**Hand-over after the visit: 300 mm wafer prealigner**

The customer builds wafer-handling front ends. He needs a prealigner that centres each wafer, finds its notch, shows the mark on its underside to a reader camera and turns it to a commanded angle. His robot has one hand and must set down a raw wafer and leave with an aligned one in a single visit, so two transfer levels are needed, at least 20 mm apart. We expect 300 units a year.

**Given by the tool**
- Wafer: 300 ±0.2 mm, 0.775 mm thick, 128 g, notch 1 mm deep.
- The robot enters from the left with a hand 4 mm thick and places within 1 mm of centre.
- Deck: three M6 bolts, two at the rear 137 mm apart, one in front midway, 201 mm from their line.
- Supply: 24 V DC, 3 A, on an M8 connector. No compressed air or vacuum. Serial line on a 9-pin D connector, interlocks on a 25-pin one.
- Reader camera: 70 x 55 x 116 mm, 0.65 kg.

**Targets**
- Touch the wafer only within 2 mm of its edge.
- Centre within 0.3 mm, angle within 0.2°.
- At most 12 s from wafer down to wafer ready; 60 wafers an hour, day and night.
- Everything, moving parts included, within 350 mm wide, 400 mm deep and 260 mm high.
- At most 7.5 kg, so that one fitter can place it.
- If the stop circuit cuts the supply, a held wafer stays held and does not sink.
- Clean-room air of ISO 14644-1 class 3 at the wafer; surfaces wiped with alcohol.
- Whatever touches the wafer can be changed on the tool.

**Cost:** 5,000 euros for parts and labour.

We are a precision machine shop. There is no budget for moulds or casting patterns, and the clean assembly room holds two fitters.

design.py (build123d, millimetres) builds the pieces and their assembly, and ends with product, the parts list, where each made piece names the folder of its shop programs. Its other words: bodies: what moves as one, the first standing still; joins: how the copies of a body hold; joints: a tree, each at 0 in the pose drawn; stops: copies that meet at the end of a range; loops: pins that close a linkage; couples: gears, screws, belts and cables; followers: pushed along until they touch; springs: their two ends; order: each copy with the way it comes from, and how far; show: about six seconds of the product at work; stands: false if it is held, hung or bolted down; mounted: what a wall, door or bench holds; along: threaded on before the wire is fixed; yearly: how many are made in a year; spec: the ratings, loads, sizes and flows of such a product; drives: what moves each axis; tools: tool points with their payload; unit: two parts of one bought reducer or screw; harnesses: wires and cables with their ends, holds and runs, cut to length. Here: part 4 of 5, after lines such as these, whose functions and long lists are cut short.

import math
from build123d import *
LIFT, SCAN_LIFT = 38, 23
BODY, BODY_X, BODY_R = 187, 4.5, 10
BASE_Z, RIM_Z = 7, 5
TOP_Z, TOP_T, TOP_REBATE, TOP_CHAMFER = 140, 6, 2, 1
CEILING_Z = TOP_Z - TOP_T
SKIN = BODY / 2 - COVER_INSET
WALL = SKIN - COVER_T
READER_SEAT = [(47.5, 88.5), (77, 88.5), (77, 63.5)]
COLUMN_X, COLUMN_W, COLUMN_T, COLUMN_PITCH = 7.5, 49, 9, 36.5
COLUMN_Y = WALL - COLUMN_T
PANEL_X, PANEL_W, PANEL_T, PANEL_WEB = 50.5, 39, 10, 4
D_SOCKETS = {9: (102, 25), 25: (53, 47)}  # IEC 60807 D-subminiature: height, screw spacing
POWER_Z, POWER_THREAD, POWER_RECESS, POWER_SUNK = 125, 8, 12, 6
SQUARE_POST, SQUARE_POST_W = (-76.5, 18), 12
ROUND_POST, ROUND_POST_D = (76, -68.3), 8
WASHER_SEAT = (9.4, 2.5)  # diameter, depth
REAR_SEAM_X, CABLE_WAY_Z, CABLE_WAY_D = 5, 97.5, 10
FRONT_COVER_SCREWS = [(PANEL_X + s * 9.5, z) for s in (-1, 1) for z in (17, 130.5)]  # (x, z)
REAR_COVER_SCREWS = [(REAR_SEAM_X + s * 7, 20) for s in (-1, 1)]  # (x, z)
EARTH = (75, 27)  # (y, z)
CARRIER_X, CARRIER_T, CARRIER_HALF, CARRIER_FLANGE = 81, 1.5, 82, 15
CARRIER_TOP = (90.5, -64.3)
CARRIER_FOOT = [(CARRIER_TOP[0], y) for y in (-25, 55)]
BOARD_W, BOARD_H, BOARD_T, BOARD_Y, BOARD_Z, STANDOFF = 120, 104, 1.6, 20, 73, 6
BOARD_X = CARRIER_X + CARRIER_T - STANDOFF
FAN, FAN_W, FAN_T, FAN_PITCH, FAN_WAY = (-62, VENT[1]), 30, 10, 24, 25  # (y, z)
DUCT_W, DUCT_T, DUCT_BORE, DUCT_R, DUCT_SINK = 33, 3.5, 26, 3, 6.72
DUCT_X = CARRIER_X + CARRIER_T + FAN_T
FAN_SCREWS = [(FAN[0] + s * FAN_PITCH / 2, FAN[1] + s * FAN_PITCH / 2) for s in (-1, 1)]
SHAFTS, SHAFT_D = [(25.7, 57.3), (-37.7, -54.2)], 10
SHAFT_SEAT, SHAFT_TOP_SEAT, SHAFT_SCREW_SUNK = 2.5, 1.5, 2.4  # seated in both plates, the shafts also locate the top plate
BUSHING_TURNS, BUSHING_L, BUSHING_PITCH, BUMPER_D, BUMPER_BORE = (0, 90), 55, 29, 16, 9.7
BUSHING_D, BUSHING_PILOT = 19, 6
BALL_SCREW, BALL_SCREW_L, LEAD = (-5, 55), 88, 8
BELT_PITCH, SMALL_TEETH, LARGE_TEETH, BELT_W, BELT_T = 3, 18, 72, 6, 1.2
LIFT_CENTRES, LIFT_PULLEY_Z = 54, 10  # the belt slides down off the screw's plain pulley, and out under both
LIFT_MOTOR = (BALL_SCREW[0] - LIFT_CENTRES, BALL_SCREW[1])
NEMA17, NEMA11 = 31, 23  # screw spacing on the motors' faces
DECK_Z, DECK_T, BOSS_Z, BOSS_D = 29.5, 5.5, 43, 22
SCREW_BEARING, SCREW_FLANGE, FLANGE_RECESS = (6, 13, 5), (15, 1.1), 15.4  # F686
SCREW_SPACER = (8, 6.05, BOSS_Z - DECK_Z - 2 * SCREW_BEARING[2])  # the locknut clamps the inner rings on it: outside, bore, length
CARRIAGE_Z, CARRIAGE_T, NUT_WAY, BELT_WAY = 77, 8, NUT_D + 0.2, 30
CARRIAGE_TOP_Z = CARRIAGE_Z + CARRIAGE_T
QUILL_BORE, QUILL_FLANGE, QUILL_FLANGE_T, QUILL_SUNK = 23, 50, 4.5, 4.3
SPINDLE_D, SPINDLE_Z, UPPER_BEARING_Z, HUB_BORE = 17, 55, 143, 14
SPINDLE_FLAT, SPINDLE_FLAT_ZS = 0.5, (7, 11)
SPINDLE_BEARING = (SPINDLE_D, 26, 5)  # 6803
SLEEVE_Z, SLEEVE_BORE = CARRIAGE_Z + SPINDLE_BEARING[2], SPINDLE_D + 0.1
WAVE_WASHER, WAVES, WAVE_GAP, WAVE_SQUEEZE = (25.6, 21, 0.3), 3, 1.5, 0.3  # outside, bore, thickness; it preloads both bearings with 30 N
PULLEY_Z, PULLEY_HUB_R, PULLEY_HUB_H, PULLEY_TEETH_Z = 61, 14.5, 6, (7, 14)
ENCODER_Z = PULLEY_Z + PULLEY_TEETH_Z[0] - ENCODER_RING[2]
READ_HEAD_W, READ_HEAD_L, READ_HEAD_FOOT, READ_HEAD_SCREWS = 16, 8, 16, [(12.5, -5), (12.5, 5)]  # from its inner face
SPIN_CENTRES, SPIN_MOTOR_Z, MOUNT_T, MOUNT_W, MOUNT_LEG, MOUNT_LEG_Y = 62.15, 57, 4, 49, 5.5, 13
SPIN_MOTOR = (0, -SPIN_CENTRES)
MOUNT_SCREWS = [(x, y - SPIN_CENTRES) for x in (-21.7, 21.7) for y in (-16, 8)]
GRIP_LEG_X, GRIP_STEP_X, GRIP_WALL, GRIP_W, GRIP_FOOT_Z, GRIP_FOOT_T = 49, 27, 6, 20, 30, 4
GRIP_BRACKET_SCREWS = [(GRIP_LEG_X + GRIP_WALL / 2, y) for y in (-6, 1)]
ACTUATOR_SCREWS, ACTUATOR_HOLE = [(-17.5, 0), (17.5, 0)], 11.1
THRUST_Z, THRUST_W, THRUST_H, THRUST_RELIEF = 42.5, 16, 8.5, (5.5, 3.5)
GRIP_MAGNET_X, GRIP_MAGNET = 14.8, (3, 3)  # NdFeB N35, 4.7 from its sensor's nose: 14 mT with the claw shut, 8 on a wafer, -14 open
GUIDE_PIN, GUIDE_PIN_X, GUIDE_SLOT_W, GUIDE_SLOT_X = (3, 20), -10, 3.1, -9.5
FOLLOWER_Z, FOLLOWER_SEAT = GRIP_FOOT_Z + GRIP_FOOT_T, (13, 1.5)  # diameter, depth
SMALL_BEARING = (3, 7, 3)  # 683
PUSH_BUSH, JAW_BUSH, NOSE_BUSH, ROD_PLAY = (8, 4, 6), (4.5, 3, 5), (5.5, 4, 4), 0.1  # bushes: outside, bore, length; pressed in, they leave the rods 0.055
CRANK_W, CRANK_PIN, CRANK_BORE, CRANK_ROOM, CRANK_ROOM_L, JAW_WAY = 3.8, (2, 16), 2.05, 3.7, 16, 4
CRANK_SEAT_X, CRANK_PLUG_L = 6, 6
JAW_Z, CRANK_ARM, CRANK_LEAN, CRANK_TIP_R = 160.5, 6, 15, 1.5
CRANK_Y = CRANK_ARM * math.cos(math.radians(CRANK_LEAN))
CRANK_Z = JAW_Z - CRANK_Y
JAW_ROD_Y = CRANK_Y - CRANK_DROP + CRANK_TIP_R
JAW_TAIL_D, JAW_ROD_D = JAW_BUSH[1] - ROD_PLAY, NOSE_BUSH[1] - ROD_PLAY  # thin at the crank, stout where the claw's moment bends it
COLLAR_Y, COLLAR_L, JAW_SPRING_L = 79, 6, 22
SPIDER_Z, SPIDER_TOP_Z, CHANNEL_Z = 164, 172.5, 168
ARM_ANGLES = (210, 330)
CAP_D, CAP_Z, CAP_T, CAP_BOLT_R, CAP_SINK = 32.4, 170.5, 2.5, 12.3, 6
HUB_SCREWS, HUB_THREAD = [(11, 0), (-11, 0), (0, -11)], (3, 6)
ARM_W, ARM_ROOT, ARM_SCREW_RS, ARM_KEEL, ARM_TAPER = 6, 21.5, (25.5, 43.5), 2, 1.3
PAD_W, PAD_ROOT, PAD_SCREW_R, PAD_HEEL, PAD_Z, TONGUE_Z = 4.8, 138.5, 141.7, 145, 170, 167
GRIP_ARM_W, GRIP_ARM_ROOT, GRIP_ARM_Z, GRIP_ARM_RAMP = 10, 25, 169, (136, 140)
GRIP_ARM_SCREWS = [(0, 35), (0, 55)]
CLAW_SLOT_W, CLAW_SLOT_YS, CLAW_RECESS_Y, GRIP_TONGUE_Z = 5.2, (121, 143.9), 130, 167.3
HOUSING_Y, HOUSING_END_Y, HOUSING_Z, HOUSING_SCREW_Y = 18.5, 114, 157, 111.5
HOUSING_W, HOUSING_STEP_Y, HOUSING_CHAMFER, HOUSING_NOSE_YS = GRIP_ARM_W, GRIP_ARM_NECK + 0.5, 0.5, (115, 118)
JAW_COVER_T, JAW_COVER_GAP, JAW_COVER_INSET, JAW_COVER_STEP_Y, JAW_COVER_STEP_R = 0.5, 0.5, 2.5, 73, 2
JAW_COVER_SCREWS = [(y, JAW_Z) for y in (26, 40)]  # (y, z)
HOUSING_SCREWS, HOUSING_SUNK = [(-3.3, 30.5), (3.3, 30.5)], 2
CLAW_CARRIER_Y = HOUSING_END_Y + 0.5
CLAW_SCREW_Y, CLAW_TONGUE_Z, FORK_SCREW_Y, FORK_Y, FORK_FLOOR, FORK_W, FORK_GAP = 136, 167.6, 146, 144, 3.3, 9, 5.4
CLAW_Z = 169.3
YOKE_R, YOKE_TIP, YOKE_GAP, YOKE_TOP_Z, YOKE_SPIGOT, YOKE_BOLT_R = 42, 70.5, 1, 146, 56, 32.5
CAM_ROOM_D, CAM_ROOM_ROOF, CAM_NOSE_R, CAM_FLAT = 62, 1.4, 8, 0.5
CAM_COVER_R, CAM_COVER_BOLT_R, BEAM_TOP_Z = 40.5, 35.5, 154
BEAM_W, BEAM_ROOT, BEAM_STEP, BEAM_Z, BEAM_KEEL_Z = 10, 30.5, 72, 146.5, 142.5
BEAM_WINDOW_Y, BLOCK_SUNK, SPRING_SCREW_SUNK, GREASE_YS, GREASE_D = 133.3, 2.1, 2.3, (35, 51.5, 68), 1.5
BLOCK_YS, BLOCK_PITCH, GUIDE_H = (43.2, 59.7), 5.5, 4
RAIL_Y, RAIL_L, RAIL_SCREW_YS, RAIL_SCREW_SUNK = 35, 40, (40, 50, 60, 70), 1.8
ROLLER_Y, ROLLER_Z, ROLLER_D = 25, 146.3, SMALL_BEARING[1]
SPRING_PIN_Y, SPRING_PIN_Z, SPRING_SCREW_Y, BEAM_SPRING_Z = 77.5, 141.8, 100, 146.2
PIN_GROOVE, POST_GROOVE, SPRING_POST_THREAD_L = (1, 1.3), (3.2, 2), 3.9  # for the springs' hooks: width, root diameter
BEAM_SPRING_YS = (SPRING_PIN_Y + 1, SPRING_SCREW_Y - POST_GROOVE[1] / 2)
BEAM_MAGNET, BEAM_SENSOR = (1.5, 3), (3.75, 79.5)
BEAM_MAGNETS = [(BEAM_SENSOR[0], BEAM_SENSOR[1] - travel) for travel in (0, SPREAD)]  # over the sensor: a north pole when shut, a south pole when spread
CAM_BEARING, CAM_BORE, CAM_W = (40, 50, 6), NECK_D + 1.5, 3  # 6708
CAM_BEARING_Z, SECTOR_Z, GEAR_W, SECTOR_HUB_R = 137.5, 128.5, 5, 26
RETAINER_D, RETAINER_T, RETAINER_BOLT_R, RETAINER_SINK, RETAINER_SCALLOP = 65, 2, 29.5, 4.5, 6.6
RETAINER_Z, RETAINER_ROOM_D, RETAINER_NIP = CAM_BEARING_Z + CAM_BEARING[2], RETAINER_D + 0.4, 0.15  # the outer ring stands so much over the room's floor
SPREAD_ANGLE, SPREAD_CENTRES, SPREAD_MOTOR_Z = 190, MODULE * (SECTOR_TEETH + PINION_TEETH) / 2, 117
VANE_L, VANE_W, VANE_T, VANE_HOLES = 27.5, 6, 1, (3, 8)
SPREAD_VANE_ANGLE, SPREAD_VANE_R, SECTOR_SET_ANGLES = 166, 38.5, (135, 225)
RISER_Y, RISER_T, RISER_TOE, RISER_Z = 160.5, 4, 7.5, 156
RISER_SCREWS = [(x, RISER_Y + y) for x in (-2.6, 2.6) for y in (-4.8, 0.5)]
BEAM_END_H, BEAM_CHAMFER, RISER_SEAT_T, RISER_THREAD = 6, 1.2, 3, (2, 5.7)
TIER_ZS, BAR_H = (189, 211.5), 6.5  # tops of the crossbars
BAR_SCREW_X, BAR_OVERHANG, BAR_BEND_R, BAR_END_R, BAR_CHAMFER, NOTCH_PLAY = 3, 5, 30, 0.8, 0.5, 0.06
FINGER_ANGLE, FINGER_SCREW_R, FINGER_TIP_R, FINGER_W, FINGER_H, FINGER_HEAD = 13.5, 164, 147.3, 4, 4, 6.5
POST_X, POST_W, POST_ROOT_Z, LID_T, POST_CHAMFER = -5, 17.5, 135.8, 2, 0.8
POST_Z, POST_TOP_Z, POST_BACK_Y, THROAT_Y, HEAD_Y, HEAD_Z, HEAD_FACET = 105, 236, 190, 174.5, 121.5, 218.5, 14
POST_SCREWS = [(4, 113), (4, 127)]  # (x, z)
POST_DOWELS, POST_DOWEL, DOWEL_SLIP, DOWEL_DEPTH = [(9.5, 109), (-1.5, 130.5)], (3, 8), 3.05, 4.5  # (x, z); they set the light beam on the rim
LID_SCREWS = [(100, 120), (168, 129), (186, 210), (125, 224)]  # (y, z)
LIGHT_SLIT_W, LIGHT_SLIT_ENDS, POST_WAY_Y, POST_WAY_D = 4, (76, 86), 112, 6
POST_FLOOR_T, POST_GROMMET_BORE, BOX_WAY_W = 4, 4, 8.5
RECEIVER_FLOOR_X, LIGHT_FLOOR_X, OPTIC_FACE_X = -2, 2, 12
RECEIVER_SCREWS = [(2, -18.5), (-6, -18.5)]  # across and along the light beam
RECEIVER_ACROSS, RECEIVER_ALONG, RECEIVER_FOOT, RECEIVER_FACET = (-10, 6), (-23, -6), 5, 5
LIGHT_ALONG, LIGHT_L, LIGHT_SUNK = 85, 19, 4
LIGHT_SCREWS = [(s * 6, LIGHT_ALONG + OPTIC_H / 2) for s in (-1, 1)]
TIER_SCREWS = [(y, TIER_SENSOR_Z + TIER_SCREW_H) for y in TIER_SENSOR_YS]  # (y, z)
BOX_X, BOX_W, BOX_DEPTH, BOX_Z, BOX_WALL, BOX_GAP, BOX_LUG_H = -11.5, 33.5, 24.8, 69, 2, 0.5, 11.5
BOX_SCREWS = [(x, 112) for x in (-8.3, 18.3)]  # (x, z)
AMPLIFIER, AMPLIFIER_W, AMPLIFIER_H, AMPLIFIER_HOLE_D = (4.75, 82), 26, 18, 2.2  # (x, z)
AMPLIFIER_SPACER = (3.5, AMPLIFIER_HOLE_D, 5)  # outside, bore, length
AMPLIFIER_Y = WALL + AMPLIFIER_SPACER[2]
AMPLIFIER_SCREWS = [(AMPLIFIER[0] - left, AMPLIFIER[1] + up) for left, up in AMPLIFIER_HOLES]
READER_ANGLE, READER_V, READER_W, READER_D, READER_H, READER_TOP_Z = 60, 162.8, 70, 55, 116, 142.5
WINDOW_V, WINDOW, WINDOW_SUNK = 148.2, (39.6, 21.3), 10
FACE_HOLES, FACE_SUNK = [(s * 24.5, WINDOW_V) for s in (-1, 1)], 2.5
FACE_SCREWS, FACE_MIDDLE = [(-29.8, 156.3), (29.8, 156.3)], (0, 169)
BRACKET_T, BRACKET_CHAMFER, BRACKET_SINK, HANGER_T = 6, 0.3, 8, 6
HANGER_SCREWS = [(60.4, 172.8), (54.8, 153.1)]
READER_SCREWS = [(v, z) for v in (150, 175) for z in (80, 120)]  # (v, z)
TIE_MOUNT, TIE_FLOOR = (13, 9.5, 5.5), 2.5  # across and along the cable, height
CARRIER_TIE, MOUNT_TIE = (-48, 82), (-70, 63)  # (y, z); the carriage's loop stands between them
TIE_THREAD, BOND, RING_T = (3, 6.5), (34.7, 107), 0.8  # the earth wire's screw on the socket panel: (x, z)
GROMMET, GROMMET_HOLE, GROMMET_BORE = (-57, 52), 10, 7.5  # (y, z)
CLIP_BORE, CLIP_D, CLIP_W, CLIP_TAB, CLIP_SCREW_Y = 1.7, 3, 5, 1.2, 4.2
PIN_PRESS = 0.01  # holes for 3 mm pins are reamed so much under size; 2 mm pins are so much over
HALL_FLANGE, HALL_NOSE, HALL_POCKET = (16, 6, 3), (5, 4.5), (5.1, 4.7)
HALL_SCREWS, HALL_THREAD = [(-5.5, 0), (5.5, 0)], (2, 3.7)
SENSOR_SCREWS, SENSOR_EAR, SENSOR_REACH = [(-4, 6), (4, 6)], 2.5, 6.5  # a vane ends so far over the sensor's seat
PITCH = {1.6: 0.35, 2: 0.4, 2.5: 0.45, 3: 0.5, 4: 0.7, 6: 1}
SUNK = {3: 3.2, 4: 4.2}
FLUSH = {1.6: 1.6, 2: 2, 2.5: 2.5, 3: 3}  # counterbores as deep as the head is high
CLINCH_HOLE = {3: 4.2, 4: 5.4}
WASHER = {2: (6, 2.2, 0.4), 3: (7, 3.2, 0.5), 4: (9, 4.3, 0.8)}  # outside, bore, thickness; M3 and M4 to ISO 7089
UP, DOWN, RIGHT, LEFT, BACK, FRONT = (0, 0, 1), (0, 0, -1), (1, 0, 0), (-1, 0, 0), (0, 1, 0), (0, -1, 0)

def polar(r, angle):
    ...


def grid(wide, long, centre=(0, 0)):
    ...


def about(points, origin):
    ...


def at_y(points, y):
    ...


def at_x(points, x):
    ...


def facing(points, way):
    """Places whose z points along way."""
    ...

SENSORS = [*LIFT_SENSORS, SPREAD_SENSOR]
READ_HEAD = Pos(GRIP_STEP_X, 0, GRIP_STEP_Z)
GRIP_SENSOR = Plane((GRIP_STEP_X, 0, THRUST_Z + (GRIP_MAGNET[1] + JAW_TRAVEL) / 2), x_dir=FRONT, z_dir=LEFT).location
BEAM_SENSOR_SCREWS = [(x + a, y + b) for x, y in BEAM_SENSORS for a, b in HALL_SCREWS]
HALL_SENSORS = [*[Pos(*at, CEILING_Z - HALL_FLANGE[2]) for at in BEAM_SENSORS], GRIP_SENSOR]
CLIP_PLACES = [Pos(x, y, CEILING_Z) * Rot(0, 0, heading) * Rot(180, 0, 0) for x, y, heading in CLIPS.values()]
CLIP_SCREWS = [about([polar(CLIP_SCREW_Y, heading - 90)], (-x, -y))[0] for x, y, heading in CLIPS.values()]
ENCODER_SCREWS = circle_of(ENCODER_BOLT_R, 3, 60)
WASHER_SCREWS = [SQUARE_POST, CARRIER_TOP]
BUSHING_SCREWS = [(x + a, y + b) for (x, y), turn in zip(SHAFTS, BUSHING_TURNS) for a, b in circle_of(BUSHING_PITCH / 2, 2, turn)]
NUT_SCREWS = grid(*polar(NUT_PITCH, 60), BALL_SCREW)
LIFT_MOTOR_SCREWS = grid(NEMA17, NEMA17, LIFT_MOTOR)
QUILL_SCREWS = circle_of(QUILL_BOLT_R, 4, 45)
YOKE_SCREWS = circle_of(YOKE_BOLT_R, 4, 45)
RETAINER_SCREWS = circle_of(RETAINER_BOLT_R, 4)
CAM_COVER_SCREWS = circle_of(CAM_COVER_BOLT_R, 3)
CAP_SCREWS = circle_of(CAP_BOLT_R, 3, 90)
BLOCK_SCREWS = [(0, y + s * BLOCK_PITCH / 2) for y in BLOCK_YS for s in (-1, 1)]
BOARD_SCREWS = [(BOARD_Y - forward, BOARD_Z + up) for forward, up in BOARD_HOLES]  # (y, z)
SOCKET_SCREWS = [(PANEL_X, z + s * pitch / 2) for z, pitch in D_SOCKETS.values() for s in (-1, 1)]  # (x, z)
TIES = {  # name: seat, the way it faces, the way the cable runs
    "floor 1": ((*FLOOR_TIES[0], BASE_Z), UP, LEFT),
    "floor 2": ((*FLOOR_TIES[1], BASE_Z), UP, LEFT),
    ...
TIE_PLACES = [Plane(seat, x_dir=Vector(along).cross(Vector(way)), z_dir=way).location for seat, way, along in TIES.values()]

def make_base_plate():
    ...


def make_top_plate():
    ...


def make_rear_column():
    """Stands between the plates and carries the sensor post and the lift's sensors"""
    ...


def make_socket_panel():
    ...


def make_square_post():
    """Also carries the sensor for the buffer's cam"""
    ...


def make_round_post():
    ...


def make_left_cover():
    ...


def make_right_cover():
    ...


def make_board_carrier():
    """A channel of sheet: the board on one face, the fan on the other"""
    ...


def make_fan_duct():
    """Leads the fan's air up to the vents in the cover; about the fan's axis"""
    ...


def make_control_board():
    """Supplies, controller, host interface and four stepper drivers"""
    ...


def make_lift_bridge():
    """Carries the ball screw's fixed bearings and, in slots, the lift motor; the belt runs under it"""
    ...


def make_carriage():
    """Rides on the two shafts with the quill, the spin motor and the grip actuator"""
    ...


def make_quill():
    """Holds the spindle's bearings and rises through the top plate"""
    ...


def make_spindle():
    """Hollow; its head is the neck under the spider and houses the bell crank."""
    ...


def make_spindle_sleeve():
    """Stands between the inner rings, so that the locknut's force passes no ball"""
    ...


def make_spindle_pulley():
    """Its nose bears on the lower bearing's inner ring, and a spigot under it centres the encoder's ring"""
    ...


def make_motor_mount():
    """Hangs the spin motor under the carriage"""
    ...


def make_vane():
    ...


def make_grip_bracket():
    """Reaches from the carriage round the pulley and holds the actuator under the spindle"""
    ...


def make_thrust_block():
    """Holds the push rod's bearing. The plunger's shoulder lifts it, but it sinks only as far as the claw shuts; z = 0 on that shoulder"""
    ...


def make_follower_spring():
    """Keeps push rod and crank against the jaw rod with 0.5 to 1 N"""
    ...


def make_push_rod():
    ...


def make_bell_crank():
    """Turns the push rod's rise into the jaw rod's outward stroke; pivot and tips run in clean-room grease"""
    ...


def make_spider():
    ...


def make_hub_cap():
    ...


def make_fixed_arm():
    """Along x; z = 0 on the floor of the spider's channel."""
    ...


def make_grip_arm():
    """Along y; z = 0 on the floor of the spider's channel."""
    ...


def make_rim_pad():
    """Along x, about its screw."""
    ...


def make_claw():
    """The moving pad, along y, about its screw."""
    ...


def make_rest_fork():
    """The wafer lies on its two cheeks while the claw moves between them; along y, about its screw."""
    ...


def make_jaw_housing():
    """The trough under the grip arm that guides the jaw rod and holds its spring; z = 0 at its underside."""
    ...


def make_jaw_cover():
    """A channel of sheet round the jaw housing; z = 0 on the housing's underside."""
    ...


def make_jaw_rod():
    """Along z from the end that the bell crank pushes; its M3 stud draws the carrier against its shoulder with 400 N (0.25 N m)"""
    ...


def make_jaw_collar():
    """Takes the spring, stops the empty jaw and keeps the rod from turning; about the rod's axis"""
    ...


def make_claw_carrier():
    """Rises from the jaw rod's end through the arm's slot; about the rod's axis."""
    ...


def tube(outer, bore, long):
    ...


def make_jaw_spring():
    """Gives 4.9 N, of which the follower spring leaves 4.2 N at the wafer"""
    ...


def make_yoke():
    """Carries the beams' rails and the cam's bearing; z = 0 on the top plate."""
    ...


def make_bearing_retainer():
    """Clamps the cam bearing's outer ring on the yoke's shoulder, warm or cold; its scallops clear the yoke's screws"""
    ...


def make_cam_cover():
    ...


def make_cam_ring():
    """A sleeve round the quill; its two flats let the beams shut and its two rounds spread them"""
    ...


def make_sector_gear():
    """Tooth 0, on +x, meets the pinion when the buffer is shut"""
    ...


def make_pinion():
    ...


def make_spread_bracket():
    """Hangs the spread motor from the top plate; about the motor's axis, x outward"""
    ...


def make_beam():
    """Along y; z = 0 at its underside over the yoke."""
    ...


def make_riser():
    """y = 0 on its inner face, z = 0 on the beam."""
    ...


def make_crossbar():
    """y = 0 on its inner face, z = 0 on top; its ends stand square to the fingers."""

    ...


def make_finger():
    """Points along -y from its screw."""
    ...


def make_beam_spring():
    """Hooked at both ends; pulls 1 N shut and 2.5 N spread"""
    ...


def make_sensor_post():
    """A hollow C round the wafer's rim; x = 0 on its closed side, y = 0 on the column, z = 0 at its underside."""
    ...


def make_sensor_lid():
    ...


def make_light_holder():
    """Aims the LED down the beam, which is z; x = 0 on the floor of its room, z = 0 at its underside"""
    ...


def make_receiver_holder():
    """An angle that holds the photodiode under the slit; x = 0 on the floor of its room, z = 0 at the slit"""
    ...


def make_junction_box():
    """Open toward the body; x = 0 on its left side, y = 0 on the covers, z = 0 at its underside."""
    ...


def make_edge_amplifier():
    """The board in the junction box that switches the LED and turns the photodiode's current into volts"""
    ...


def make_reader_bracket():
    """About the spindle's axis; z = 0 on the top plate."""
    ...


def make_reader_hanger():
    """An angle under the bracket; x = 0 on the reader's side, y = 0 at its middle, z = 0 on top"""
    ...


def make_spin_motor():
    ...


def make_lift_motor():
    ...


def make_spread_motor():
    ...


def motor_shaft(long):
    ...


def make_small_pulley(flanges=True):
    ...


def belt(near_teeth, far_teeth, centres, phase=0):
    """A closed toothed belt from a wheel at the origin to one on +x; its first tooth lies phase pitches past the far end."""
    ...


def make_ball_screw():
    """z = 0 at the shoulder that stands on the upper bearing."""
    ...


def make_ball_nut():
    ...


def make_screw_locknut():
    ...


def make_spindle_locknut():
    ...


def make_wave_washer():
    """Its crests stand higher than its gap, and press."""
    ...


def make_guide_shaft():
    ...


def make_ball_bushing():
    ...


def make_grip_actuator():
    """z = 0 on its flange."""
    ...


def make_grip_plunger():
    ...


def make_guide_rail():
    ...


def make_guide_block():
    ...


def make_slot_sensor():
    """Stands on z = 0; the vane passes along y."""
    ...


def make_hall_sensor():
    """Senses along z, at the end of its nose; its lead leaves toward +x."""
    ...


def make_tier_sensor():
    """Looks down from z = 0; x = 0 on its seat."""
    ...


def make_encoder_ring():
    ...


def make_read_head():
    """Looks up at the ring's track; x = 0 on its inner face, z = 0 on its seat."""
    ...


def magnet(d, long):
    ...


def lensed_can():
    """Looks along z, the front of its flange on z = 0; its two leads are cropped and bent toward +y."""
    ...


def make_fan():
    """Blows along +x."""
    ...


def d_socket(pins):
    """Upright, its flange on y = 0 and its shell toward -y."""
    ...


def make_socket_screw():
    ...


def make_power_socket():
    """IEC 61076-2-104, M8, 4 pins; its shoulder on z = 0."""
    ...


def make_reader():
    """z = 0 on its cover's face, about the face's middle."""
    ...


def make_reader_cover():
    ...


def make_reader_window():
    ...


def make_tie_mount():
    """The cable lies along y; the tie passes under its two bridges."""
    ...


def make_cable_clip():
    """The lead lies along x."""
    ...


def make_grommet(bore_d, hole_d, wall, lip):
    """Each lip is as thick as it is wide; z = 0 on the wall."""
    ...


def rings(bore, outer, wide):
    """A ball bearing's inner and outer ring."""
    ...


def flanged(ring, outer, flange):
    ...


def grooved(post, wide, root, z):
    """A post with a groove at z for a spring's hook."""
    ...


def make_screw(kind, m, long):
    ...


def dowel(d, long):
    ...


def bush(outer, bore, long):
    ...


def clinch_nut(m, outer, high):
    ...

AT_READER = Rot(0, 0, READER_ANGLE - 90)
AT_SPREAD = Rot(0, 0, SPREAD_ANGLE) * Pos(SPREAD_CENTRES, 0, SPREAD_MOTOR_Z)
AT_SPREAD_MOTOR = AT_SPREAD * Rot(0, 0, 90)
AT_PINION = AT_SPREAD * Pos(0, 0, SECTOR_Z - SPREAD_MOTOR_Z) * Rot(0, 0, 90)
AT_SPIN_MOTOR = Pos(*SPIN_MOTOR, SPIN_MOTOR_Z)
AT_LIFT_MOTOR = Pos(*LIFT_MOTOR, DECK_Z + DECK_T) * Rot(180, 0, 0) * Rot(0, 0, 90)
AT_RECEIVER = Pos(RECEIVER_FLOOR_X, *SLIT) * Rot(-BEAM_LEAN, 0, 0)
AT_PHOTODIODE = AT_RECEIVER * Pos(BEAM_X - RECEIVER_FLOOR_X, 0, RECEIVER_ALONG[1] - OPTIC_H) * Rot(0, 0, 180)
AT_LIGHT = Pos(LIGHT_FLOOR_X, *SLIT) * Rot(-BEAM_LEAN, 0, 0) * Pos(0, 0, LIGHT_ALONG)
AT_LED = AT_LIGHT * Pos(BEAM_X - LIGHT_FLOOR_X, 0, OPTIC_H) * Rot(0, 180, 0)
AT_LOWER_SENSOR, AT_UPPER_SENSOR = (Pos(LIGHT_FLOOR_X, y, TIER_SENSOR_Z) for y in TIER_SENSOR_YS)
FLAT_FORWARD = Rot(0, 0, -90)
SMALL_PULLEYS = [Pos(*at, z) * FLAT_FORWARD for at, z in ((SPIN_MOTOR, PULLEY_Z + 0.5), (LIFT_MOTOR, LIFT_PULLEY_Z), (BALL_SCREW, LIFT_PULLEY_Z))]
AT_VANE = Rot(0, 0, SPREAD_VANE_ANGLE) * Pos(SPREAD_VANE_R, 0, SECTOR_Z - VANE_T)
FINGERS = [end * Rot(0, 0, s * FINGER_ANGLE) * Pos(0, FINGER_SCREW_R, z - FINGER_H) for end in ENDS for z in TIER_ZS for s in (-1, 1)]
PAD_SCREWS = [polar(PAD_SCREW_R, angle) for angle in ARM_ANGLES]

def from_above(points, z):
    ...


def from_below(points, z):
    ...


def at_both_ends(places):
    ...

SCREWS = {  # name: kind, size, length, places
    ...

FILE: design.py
    "Cover screw": ("ISO7045", 3, 6, facing(at_y(FRONT_COVER_SCREWS, -SKIN), FRONT) + facing(at_y(REAR_COVER_SCREWS, SKIN), BACK)),
    "Earth screw": ("ISO7045", 4, 6, facing(at_x([EARTH], BODY_X + SKIN), RIGHT)),
    "Carrier screw": ("ISO4762", 3, 8, from_above(CARRIER_FOOT, BASE_Z + CARRIER_T)),
    "Board screw": ("ISO7045", 3, 6, facing(at_x(BOARD_SCREWS, BOARD_X - BOARD_T), LEFT)),
    "Fan screw": ("ISO10642", 3, 18, facing(at_x(FAN_SCREWS, DUCT_X + DUCT_T), RIGHT)),
    "Sensor screw": ("ISO4762", 2, 6, [place * Pos(x, y, SENSOR_EAR) for place in SENSORS for x, y in SENSOR_SCREWS]),
    "Hall sensor screw": ("ISO4762", 2, 6, from_below(BEAM_SENSOR_SCREWS, CEILING_Z - HALL_FLANGE[2]) + [GRIP_SENSOR * seat for seat in from_above(HALL_SCREWS, HALL_FLANGE[2])]),
    "Read head screw": ("ISO4762", 2, 6, [READ_HEAD * seat for seat in from_above(READ_HEAD_SCREWS, SENSOR_EAR)]),
    "Encoder ring screw": ("ISO7045", 2, 6, from_below(ENCODER_SCREWS, ENCODER_Z)),
    "Tier sensor screw": ("ISO4762", 2, 6, facing(at_x(TIER_SCREWS, LIGHT_FLOOR_X + SENSOR_EAR), RIGHT)),
    "Clip screw": ("ISO7045", 2, 4, from_below(CLIP_SCREWS, CEILING_Z - CLIP_TAB)),
    "Tie mount screw": ("ISO10642", 3, 8, [place * Pos(0, 0, TIE_FLOOR) for place in TIE_PLACES]),
    "Bond screw": ("ISO7045", 3, 6, facing(at_y([BOND], PANEL_T - WALL + RING_T), BACK)),
    "Lift motor screw": ("ISO4762", 3, 10, from_below(LIFT_MOTOR_SCREWS, DECK_Z - WASHER[3][2])),
    "Pulley set screw": ("ISO4026", 3, 4, [place * Pos(6, 0, 2.75) * Rot(0, 90, 0) for place in SMALL_PULLEYS]),
    "Bushing screw": ("ISO4762", 4, 8, from_below(BUSHING_SCREWS, CARRIAGE_Z - 2)),
    "Ball nut screw": ("ISO4762", 3, 12, from_above(NUT_SCREWS, CARRIAGE_TOP_Z)),
    "Quill screw": ("ISO4762", 3, 8, from_below(QUILL_SCREWS, CARRIAGE_Z + QUILL_SUNK)),
    "Mount screw": ("ISO4762", 3, 14, from_above(MOUNT_SCREWS, CARRIAGE_TOP_Z + WASHER[3][2])),
    "Spin motor screw": ("ISO4762", 3, 8, from_above(grid(NEMA17, NEMA17, SPIN_MOTOR), SPIN_MOTOR_Z + MOUNT_T)),
    "Spindle set screw": ("ISO4026", 3, 6, facing([(SPINDLE_D / 2 - SPINDLE_FLAT + 6, 0, PULLEY_Z + PULLEY_HUB_H / 2)], RIGHT)),
    "Crank set screw": ("ISO4026", 3, CRANK_PLUG_L, [place for s in (1, -1) for place in facing([(s * (CRANK_PIN[1] / 2 + CRANK_PLUG_L), CRANK_Y, CRANK_Z)], (s, 0, 0))]),
    "Vane screw": ("ISO7045", 2, 5, [AT_VANE * seat for seat in from_below([(x, 0) for x in VANE_HOLES], 0)]),
    "Grip bracket screw": ("ISO4762", 3, 14, from_above(GRIP_BRACKET_SCREWS, CARRIAGE_TOP_Z)),
    "Actuator screw": ("ISO4762", 3, 5, from_below(ACTUATOR_SCREWS, GRIP_FOOT_Z - 1)),
    "Hub screw": ("ISO4762", 3, 8, from_above(HUB_SCREWS, CAP_Z - SUNK[3])),
    "Hub cap screw": ("countersunk cross screw", 3, 8, from_above(CAP_SCREWS, CAP_Z + CAP_T)),
    "Arm screw": ("ISO4762", 2.5, 6, from_above([polar(r, angle) for angle in ARM_ANGLES for r in ARM_SCREW_RS], SPIDER_TOP_Z - FLUSH[2.5])),
    "Grip arm screw": ("ISO4762", 3, 5, from_above(GRIP_ARM_SCREWS, SPIDER_TOP_Z - FLUSH[3])),
    "Pad screw": ("ISO4762", 2, 6, from_below(PAD_SCREWS, TONGUE_Z - WASHER[2][2])),
    "Claw screw": ("ISO7045", 1.6, 5, from_below([(0, CLAW_SCREW_Y)], CLAW_TONGUE_Z)),
    "Fork screw": ("ISO7045", 1.6, 5, from_below([(0, FORK_SCREW_Y)], GRIP_TONGUE_Z)),
    "Housing screw": ("ISO4762", 1.6, 5, from_above(HOUSING_SCREWS, CHANNEL_Z - HOUSING_SUNK)),
    "Housing end screw": ("ISO4762", 1.6, 5, from_above([(0, HOUSING_SCREW_Y)], SPIDER_TOP_Z - FLUSH[1.6])),
    "Jaw cover screw": ("ISO7045", 2, 3, [place for s in (-1, 1) for place in facing(at_x(JAW_COVER_SCREWS, s * (HOUSING_W / 2 + JAW_COVER_T)), (s, 0, 0))]),
    "Collar set screw": ("ISO4026", 3, 4, from_above([(0, COLLAR_Y + COLLAR_L / 2)], JAW_Z + JAW_ROD_D / 2 + 4)),
    "Yoke screw": ("ISO4762", 3, 8, from_above(YOKE_SCREWS, YOKE_TOP_Z - SUNK[3])),
    "Retainer screw": ("ISO10642", 2, 5, from_above(RETAINER_SCREWS, RETAINER_Z + RETAINER_T)),
    "Cam cover screw": ("ISO4762", 3, 10, from_above(CAM_COVER_SCREWS, BEAM_TOP_Z - SUNK[3])),
    "Rail screw": ("ISO4762", 1.6, 5, at_both_ends(from_below([(0, y) for y in RAIL_SCREW_YS], TOP_Z + YOKE_GAP + RAIL_SCREW_SUNK))),
    "Sector set screw": ("ISO4026", 3, 6, [Rot(0, 0, SPREAD_ANGLE + a) * Pos(CAM_BEARING[0] / 2 - CAM_FLAT + 6, 0, SECTOR_Z + GEAR_W / 2) * Rot(0, 90, 0) for a in SECTOR_SET_ANGLES]),
    "Pinion set screw": ("ISO4026", 3, 4, [AT_PINION * Pos(6, 0, -3) * Rot(0, 90, 0)]),
    "Spread motor screw": ("ISO4762", 2.5, 6, [AT_SPREAD * seat for seat in from_above(grid(NEMA11, NEMA11), 3)]),
    "Beam screw": ("ISO4762", 2, 3, at_both_ends(from_above(BLOCK_SCREWS, BEAM_TOP_Z - BLOCK_SUNK))),  # the hardened blocks take 1.3 of thread at most
    "Spring screw": ("socket head spring post with hook groove", 3, 8, at_both_ends(from_above([(0, SPRING_SCREW_Y)], BEAM_TOP_Z - SPRING_SCREW_SUNK))),
    "Riser screw": ("ISO4762", 2, 8, at_both_ends(from_below(RISER_SCREWS, RISER_Z - RISER_SEAT_T))),
    "Crossbar screw": ("ISO7045", 2, 4, at_both_ends(facing([(s * BAR_SCREW_X, RISER_Y + RISER_T, z - BAR_H / 2) for z in TIER_ZS for s in (-1, 1)], BACK))),
    "Finger screw": ("ISO4762", 2, 4, [place * Pos(0, 0, FINGER_H - FLUSH[2]) for place in FINGERS]),
    "Sensor post screw": ("ISO4762", 4, 12, facing(at_y(POST_SCREWS, COLUMN_Y + SUNK[4]), FRONT)),
    "Receiver screw": ("ISO4762", 3, 8, [AT_RECEIVER * seat for seat in facing(at_x(RECEIVER_SCREWS, RECEIVER_FOOT), RIGHT)]),
    "Light screw": ("ISO4762", 2, 10, [AT_LIGHT * seat for seat in facing(at_x(about(LIGHT_SCREWS, (0, LIGHT_ALONG)), OPTIC_FACE_X - LIGHT_FLOOR_X - LIGHT_SUNK), RIGHT)]),
    "Lid screw": ("ISO10642", 2, 6, facing(at_x(LID_SCREWS, POST_X + POST_W + LID_T), RIGHT)),
    "Amplifier screw": ("ISO7045", 2, 10, facing(at_y(AMPLIFIER_SCREWS, AMPLIFIER_Y + BOARD_T), BACK)),
    "Box screw": ("ISO4762", 3, 8, facing(at_y(BOX_SCREWS, SKIN + BOX_WALL), BACK)),
    "Bracket screw": ("countersunk cross screw", 4, 12, from_above(READER_SEAT, TOP_Z + BRACKET_T)),
    "Hanger screw": ("ISO4762", 4, 16, [AT_READER * seat for seat in from_below(HANGER_SCREWS, TOP_Z - HANGER_T)]),
    "Reader screw": ("ISO4762", 4, 12, [AT_READER * seat for seat in facing(at_x(READER_SCREWS, READER_W / 2 + HANGER_T), RIGHT)]),
    "Reader face screw": ("ISO10642", 3, 8, [AT_READER * seat for seat in from_above(FACE_SCREWS, READER_TOP_Z)]),
    "Reader middle screw": ("ISO4762", 2.5, 6, [AT_READER * seat for seat in from_above([FACE_MIDDLE], READER_TOP_Z - FACE_SUNK)]),
}


def copies(piece, places):
    return [place * piece for place in places]


def screws(name):
    kind, m, long, places = SCREWS[name]
    return copies(make_screw(kind, m, long), places)


if __name__ == "__main__":
    spindle_inner, spindle_outer = rings(*SPINDLE_BEARING)
    screw_inner, screw_outer = rings(*SCREW_BEARING)
    small_inner, small_outer = rings(*SMALL_BEARING)
    cam_inner, cam_outer = rings(*CAM_BEARING)
    spindle_bearings = [Pos(0, 0, z) for z in (CARRIAGE_Z, UPPER_BEARING_Z)]
    screw_bearings = from_above([BALL_SCREW], DECK_Z) + from_below([BALL_SCREW], BOSS_Z)
    rollers = at_both_ends([Pos(0, ROLLER_Y, ROLLER_Z)])
    along_y = Rot(-90, 0, 0)

    assembly = Compound(children=[
        Pos(0, 0, 0) * make_base_plate(),  # Base plate-1
        Pos(0, 0, CEILING_Z) * make_top_plate(),  # Top plate-1
        Pos(COLUMN_X, COLUMN_Y, BASE_Z) * make_rear_column(),  # Rear column-1
        Pos(PANEL_X, -WALL, BASE_Z) * make_socket_panel(),  # Socket panel-1
        Pos(*SQUARE_POST, BASE_Z) * make_square_post(),  # Square post-1
        Pos(*ROUND_POST, BASE_Z) * make_round_post(),  # Round post-1
        Pos(0, 0, RIM_Z) * make_left_cover(),  # Left cover-1
        Pos(0, 0, RIM_Z) * make_right_cover(),  # Right cover-1
        Pos(CARRIER_X, 0, BASE_Z) * make_board_carrier(),  # Board carrier-1
        Plane((BOARD_X, BOARD_Y, BOARD_Z), x_dir=FRONT, z_dir=LEFT).location * make_control_board(),  # Control board-1
        *copies(tube(CLINCH_HOLE[3], 3, STANDOFF), facing(at_x(BOARD_SCREWS, CARRIER_X + CARRIER_T), LEFT)),  # Standoff
        *copies(clinch_nut(3, 6.3, 1.5), facing(at_x(FAN_SCREWS, CARRIER_X), LEFT) + facing(at_x([CARRIER_TIE], CARRIER_X + CARRIER_T), RIGHT)),  # Clinch nut M3
        *copies(clinch_nut(4, 7.9, 2), from_below([CARRIER_TOP], CEILING_Z - CARRIER_T) + facing(at_x([EARTH], BODY_X + WALL), LEFT)),  # Clinch nut M4
        *copies(tube(*WASHER[4]), from_above(WASHER_SCREWS, TOP_Z - WASHER_SEAT[1])),  # Post washer
        Pos(CARRIER_X + CARRIER_T, *FAN) * make_fan(),  # Fan-1
        Pos(DUCT_X, *FAN) * make_fan_duct(),  # Fan duct-1
        Pos(PANEL_X, -WALL, D_SOCKETS[9][0]) * d_socket(9),  # Serial socket-1
        Pos(PANEL_X, -WALL, D_SOCKETS[25][0]) * d_socket(25),  # Signal socket-1
        Pos(PANEL_X, POWER_SUNK - WALL, POWER_Z) * Rot(90, 0, 0) * make_power_socket(),  # Power socket-1
        *copies(make_socket_screw(), facing(at_y(SOCKET_SCREWS, -WALL - 1), FRONT)),  # Socket screw
        *copies(make_slot_sensor(), SENSORS),  # Slot sensor
        *copies(make_hall_sensor(), HALL_SENSORS),  # Hall sensor
        *copies(make_tie_mount(), TIE_PLACES),  # Tie mount
        *copies(make_cable_clip(), CLIP_PLACES),  # Cable clip
        Pos(CARRIER_X, *GROMMET) * Rot(0, 90, 0) * make_grommet(GROMMET_BORE, GROMMET_HOLE, CARRIER_T, 1.5),  # Grommet-1

        Pos(*BALL_SCREW, BASE_Z) * make_lift_bridge(),  # Lift bridge-1
        AT_LIFT_MOTOR * make_lift_motor(),  # Lift motor-1
        AT_LIFT_MOTOR * motor_shaft(24),  # Lift motor shaft-1
        Pos(*BALL_SCREW, BOSS_Z) * FLAT_FORWARD * make_ball_screw(),  # Ball screw-1
        Pos(*BALL_SCREW, CARRIAGE_Z) * make_ball_nut(),  # Ball nut-1
        *copies(screw_inner, screw_bearings),  # Screw bearing inner
        *copies(flanged(screw_outer, SCREW_BEARING[1], SCREW_FLANGE), screw_bearings),  # Screw bearing outer
        Pos(*BALL_SCREW, DECK_Z) * make_screw_locknut(),  # Screw locknut-1
        Pos(*BALL_SCREW, DECK_Z + SCREW_BEARING[2]) * tube(*SCREW_SPACER),  # Screw spacer-1
        *copies(make_small_pulley(), SMALL_PULLEYS[:2]),  # Small pulley
        SMALL_PULLEYS[2] * make_small_pulley(flanges=False),  # Plain pulley-1
        Pos(*LIFT_MOTOR, LIFT_PULLEY_Z + 7) * belt(SMALL_TEETH, SMALL_TEETH, LIFT_CENTRES, 0.5),  # Lift belt-1
        *copies(make_guide_shaft(), from_above(SHAFTS, BASE_Z - SHAFT_SEAT)),  # Guide shaft
        *copies(make_ball_bushing(), [Pos(*at, CARRIAGE_Z) * Rot(0, 0, turn) for at, turn in zip(SHAFTS, BUSHING_TURNS)]),  # Ball bushing
        *copies(tube(BUMPER_D, BUMPER_BORE, CARRIAGE_Z + BUSHING_PILOT - BUSHING_L - BASE_Z), from_above(SHAFTS, BASE_Z)),  # Lower bumper
        *copies(tube(BUMPER_D, BUMPER_BORE, CEILING_Z - CARRIAGE_Z - BUSHING_PILOT - LIFT), from_below(SHAFTS, CEILING_Z)),  # Upper bumper
        Pos(0, 0, CARRIAGE_Z) * make_carriage(),  # Carriage-1
        *copies(tube(*WASHER[3]), from_below(LIFT_MOTOR_SCREWS, DECK_Z) + from_above(MOUNT_SCREWS, CARRIAGE_TOP_Z)),  # Slot washer

        Pos(0, 0, CARRIAGE_Z) * make_quill(),  # Quill-1
        Pos(0, 0, SPINDLE_Z) * make_spindle(),  # Spindle-1
        *copies(spindle_inner, spindle_bearings),  # Spindle bearing inner
        *copies(spindle_outer, spindle_bearings),  # Spindle bearing outer
        Pos(0, 0, SLEEVE_Z) * make_spindle_sleeve(),  # Spindle sleeve-1
        Pos(0, 0, SLEEVE_Z - WAVE_SQUEEZE / 2) * make_wave_washer(),  # Wave washer-1
        Pos(0, 0, PULLEY_Z) * make_spindle_pulley(),  # Spindle pulley-1
        Pos(0, 0, PULLEY_Z) * make_spindle_locknut(),  # Spindle locknut-1
        Pos(0, 0, ENCODER_Z) * make_encoder_ring(),  # Encoder ring-1
        READ_HEAD * make_read_head(),  # Read head-1
        AT_SPIN_MOTOR * make_motor_mount(),  # Motor mount-1
        AT_SPIN_MOTOR * make_spin_motor(),  # Spin motor-1
        AT_SPIN_MOTOR * FLAT_FORWARD * motor_shaft(18),  # Spin motor shaft-1
        Pos(0, 0, PULLEY_Z + 7.5) * Rot(0, 0, -90) * belt(LARGE_TEETH, SMALL_TEETH, SPIN_CENTRES),  # Spin belt-1
        Pos(0, 0, GRIP_FOOT_Z) * make_grip_bracket(),  # Grip bracket-1
        Pos(0, 0, GRIP_FOOT_Z) * make_grip_actuator(),  # Grip actuator-1
        Pos(0, 0, GRIP_FOOT_Z) * make_grip_plunger(),  # Grip plunger-1
        Pos(0, 0, THRUST_Z) * make_thrust_block(),  # Thrust block-1
        Pos(GRIP_MAGNET_X, 0, THRUST_Z) * magnet(*GRIP_MAGNET),  # Grip magnet-1
        Pos(GUIDE_PIN_X, 0, GRIP_FOOT_Z) * dowel(*GUIDE_PIN),  # Guide pin-1
        Pos(0, 0, FOLLOWER_Z) * make_follower_spring(),  # Follower spring-1
        Pos(0, 0, THRUST_Z + THRUST_H - 3) * small_inner,  # Thrust bearing inner-1
        Pos(0, 0, THRUST_Z + THRUST_H - 3) * small_outer,  # Thrust bearing outer-1
        Pos(0, 0, THRUST_Z + THRUST_H) * make_push_rod(),  # Push rod-1
        *copies(bush(*PUSH_BUSH), [Pos(0, 0, z) for z in (SPINDLE_Z, UPPER_BEARING_Z)]),  # Push rod bush
        Pos(0, CRANK_Y, CRANK_Z) * Rot(CRANK_LEAN, 0, 0) * make_bell_crank(),  # Bell crank-1
        Pos(-CRANK_PIN[1] / 2, CRANK_Y, CRANK_Z) * Rot(0, 90, 0) * dowel(*CRANK_PIN),  # Crank pin-1

        Pos(0, 0, SPIDER_Z) * make_spider(),  # Spider-1
        Pos(0, 0, CAP_Z) * make_hub_cap(),  # Hub cap-1
        *copies(make_fixed_arm(), [Rot(0, 0, a) * Pos(0, 0, CHANNEL_Z) for a in ARM_ANGLES]),  # Fixed arm
        *copies(make_rim_pad(), [Rot(0, 0, a) * Pos(PAD_SCREW_R, 0, PAD_Z) for a in ARM_ANGLES]),  # Rim pad
        *copies(tube(*WASHER[2]), from_below(PAD_SCREWS, TONGUE_Z)),  # Pad washer
        Pos(0, 0, CHANNEL_Z) * make_grip_arm(),  # Grip arm-1
        Pos(0, FORK_SCREW_Y, GRIP_ARM_Z) * make_rest_fork(),  # Rest fork-1
        Pos(0, 0, HOUSING_Z) * make_jaw_housing(),  # Jaw housing-1

        Pos(0, 0, HOUSING_Z) * make_jaw_cover(),  # Jaw cover-1
        Pos(0, HOUSING_Y, JAW_Z) * along_y * bush(*JAW_BUSH),  # Jaw rod bush-1
        Pos(0, HOUSING_END_Y - NOSE_BUSH[2], JAW_Z) * along_y * bush(*NOSE_BUSH),  # Jaw nose bush-1
        Pos(0, JAW_ROD_Y, JAW_Z) * along_y * make_jaw_rod(),  # Jaw rod-1
        Pos(0, COLLAR_Y, JAW_Z) * make_jaw_collar(),  # Jaw collar-1
        Pos(0, COLLAR_Y + COLLAR_L, JAW_Z) * along_y * make_jaw_spring(),  # Jaw spring-1
        Pos(0, CLAW_CARRIER_Y, JAW_Z) * make_claw_carrier(),  # Claw carrier-1
        Pos(0, CLAW_SCREW_Y, CLAW_Z) * make_claw(),  # Claw-1

        Pos(0, 0, TOP_Z) * make_yoke(),  # Yoke-1
        Pos(0, 0, YOKE_TOP_Z) * make_cam_cover(),  # Cam cover-1
        Pos(0, 0, SECTOR_Z) * make_cam_ring(),  # Cam ring-1
        Pos(0, 0, CAM_BEARING_Z) * cam_inner,  # Cam bearing inner-1
        Pos(0, 0, CAM_BEARING_Z) * cam_outer,  # Cam bearing outer-1
        Pos(0, 0, RETAINER_Z) * make_bearing_retainer(),  # Bearing retainer-1
        Pos(0, 0, SECTOR_Z) * Rot(0, 0, SPREAD_ANGLE) * make_sector_gear(),  # Sector gear-1
        AT_VANE * make_vane(),  # Vane-1
        AT_PINION * make_pinion(),  # Pinion-1
        AT_SPREAD * make_spread_bracket(),  # Spread bracket-1
        AT_SPREAD_MOTOR * make_spread_motor(),  # Spread motor-1
        AT_SPREAD_MOTOR * motor_shaft(15),  # Spread motor shaft-1
        *copies(make_guide_rail(), at_both_ends([Pos(0, RAIL_Y, YOKE_TOP_Z)])),  # Guide rail
        *copies(make_guide_block(), at_both_ends([Pos(0, y, YOKE_TOP_Z) for y in BLOCK_YS])),  # Guide block
        *copies(make_beam(), at_both_ends([Pos(0, 0, BEAM_Z)])),  # Beam
        *copies(magnet(*BEAM_MAGNET), at_both_ends(from_above(BEAM_MAGNETS, BEAM_KEEL_Z))),  # Beam magnet
        *copies(dowel(3, 6), rollers),  # Roller pin
        *copies(small_inner, rollers),  # Roller inner
        *copies(small_outer, rollers),  # Roller outer
        *copies(grooved(dowel(2 + PIN_PRESS, 6), *PIN_GROOVE, BEAM_SPRING_Z - SPRING_PIN_Z), at_both_ends([Pos(0, SPRING_PIN_Y, SPRING_PIN_Z)])),  # Spring pin
        *copies(make_beam_spring(), at_both_ends([Pos(0, BEAM_SPRING_YS[0], BEAM_SPRING_Z) * along_y])),  # Beam spring
        *copies(make_riser(), at_both_ends([Pos(0, RISER_Y, RISER_Z)])),  # Riser
        *copies(make_crossbar(), at_both_ends([Pos(0, RISER_Y, z) for z in TIER_ZS])),  # Crossbar
        *copies(make_finger(), FINGERS),  # Finger

        Pos(POST_X, WALL, POST_Z) * make_sensor_post(),  # Sensor post-1
        *copies(dowel(*POST_DOWEL), facing(at_y(POST_DOWELS, WALL - POST_DOWEL[1] / 2), BACK)),  # Post dowel
        Pos(REAR_SEAM_X, POST_WAY_Y, POST_Z) * make_grommet(POST_GROMMET_BORE, POST_WAY_D, POST_FLOOR_T, 1),  # Post grommet-1
        Pos(POST_X + POST_W, WALL, POST_Z) * make_sensor_lid(),  # Sensor lid-1
        AT_RECEIVER * make_receiver_holder(),  # Receiver holder-1
        AT_PHOTODIODE * lensed_can(),  # Edge receiver-1
        AT_LIGHT * make_light_holder(),  # Light holder-1
        AT_LED * lensed_can(),  # Edge light-1
        AT_UPPER_SENSOR * make_tier_sensor(),  # Tier sensor-1
        AT_LOWER_SENSOR * make_tier_sensor(),  # Lower tier sensor-1
        Plane(at_y([AMPLIFIER], AMPLIFIER_Y)[0], x_dir=LEFT, z_dir=BACK).location * make_edge_amplifier(),  # Edge amplifier-1
        *copies(tube(*AMPLIFIER_SPACER), facing(at_y(AMPLIFIER_SCREWS, WALL), BACK)),  # Amplifier spacer
        Pos(BOX_X, SKIN, BOX_Z) * make_junction_box(),  # Junction box-1
        Pos(0, 0, TOP_Z) * make_reader_bracket(),  # Reader bracket-1
        AT_READER * Pos(READER_W / 2, READER_V, TOP_Z) * make_reader_hanger(),  # Reader hanger-1
        AT_READER * Pos(0, READER_V, READER_TOP_Z) * make_reader(),  # Reader-1
        AT_READER * Pos(0, READER_V, READER_TOP_Z) * make_reader_cover(),  # Reader cover-1
        AT_READER * Pos(0, WINDOW_V, READER_TOP_Z - WINDOW_SUNK) * make_reader_window(),  # Reader window-1

        *screws("Levelling screw"),  # Levelling screw
        *screws("Bridge screw"),  # Bridge screw
        *screws("Base screw"),  # Base screw
        *screws("Shaft screw"),  # Shaft screw
        *screws("Top plate screw"),  # Top plate screw
        *screws("Spread bracket screw"),  # Spread bracket screw
        *screws("Post screw"),  # Post screw
        *screws("Plug screw"),  # Plug screw
        *screws("Cover screw"),  # Cover screw
        *screws("Earth screw"),  # Earth screw
        *screws("Carrier screw"),  # Carrier screw
        *screws("Board screw"),  # Board screw
        *screws("Fan screw"),  # Fan screw
        *screws("Sensor screw"),  # Sensor screw
        *screws("Hall sensor screw"),  # Hall sensor screw
        *screws("Read head screw"),  # Read head screw
        *screws("Encoder ring screw"),  # Encoder ring screw
        *screws("Tier sensor screw"),  # Tier sensor screw
        *screws("Clip screw"),  # Clip screw
        *screws("Tie mount screw"),  # Tie mount screw
        *screws("Bond screw"),  # Bond screw
        *screws("Lift motor screw"),  # Lift motor screw
        *screws("Pulley set screw"),  # Pulley set screw
        *screws("Bushing screw"),  # Bushing screw
        *screws("Ball nut screw"),  # Ball nut screw
        *screws("Quill screw"),  # Quill screw
        *screws("Mount screw"),  # Mount screw
        *screws("Spin motor screw"),  # Spin motor screw
        *screws("Spindle set screw"),  # Spindle set screw
        *screws("Crank set screw"),  # Crank set screw
        *screws("Vane screw"),  # Vane screw
        *screws("Grip bracket screw"),  # Grip bracket screw
        *screws("Actuator screw"),  # Actuator screw
        *screws("Hub screw"),  # Hub screw
        *screws("Hub cap screw"),  # Hub cap screw
        *screws("Arm screw"),  # Arm screw
        *screws("Grip arm screw"),  # Grip arm screw
        *screws("Pad screw"),  # Pad screw
        *screws("Claw screw"),  # Claw screw
        *screws("Fork screw"),  # Fork screw
        *screws("Housing screw"),  # Housing screw
        *screws("Housing end screw"),  # Housing end screw
        *screws("Jaw cover screw"),  # Jaw cover screw
        *screws("Collar set screw"),  # Collar set screw
        *screws("Yoke screw"),  # Yoke screw
        *screws("Retainer screw"),  # Retainer screw
        *screws("Cam cover screw"),  # Cam cover screw
        *screws("Rail screw"),  # Rail screw
        *screws("Sector set screw"),  # Sector set screw
        *screws("Pinion set screw"),  # Pinion set screw
        *screws("Spread motor screw"),  # Spread motor screw
        *screws("Beam screw"),  # Beam screw
        *screws("Spring screw"),  # Spring screw
        *screws("Riser screw"),  # Riser screw
        *screws("Crossbar screw"),  # Crossbar screw
        *screws("Finger screw"),  # Finger screw
        *screws("Sensor post screw"),  # Sensor post screw
        *screws("Receiver screw"),  # Receiver screw
        *screws("Light screw"),  # Light screw
        *screws("Lid screw"),  # Lid screw
        *screws("Amplifier screw"),  # Amplifier screw
        *screws("Box screw"),  # Box screw
        *screws("Bracket screw"),  # Bracket screw
        *screws("Hanger screw"),  # Hanger screw
        *screws("Reader screw"),  # Reader screw
        *screws("Reader face screw"),  # Reader face screw
        *screws("Reader middle screw"),  # Reader middle screw
    ])


# ======== The product


def some(name, *numbers):
    return [f"{name}-{n}" for n in numbers]


def every(name):
    return some(name, *range(1, len(SCREWS[name][3]) + 1))


def of_end(name, each, end):
    """The copies on the buffer's rear (1) or front (2) half."""
    return some(name, *range((end - 1) * each + 1, end * each + 1))


def bearing(name, n=1):
    return [f"{name} inner-{n}", f"{name} outer-{n}"]


def made(material, finish, *names):
    return {name: {"folder": name.lower().replace(" ", "_"), "material": material, "finish": finish} for name in names}


def threads(points, way, m, depth, male=False, pitch=None):
    return [{"male": male, "d": m, "pitch": pitch or PITCH[m], "from": list(p), "to": list(Vector(p) + Vector(way) * depth)} for p in points]


def unit(name, material, finish, grams, tapped=()):
    return {"bought": name, "material": material, "finish": finish, "grams": grams, **({"threads": list(tapped)} if tapped else {})}


def screw_entry(kind, m, long, _):
    entry = {"bought": f"{kind} M{m}x{long}", "material": STAINLESS, "finish": BRIGHT}
    if not kind.startswith("ISO"):
        start = m / 2 if kind.startswith("countersunk") else 0
        entry["threads"] = threads([(0, 0, -start)], DOWN, m, SPRING_POST_THREAD_L if "spring post" in kind else long - start, True)
    return entry


def put(what, way=None, travel=30, **more):
    return {"put": [what] if isinstance(what, str) else what, **({"from": list(way), "travel": travel} if way else {}), **more}


def group(name, *steps):
    return {"group": name, "steps": list(steps)}


def tie_parts(*names, kinds=("Tie mount", "Tie mount screw")):
    return [f"{kind}-{list(TIES).index(name) + 1}" for kind in kinds for name in names]


def tie_steps(*names):
    return [put(tie_parts(*names, kinds=[kind]), TIES[names[0]][1]) for kind in ("Tie mount", "Tie mount screw")]


def hinge(name, on, moves, at, axis=UP, **more):
    return {"name": name, "type": "hinge", "on": on, "moves": moves, "at": list(at), "axis": list(axis), **more}


def slide(name, on, moves, at, axis, travel):
    return {"name": name, "type": "slide", "on": on, "moves": moves, "at": list(at), "axis": list(axis), "range": [0, travel]}


def outward(angle):
    return (*polar(1, angle), 0)


def header(ref, board="Control board-1", **more):
    return {"board": board, "ref": ref, **more}


def wire_end(copy, by, place, at, out, row=None, **more):
    """A wire end, given in the coordinates of the unit that stands at that place."""
    def placed(point, origin=Vector()):
        return [round(c, 3) + 0 for c in (place * Pos(point)).position - origin]

    return {"on": copy, "by": by, "at": placed(at), "out": placed(out, place.position), **({"row": placed(row, place.position)} if row else {}), **more}


def sensor_lead(n):
    return wire_end(f"Slot sensor-{n}", "lead", SENSORS[n - 1], (0, -3, 2.7), FRONT, RIGHT, pitch=0.9)


def hall_lead(n):
    return wire_end(f"Hall sensor-{n}", "lead", HALL_SENSORS[n - 1], (HALL_FLANGE[0] / 2, 0, HALL_FLANGE[2] / 2), RIGHT, BACK, pitch=0.9)
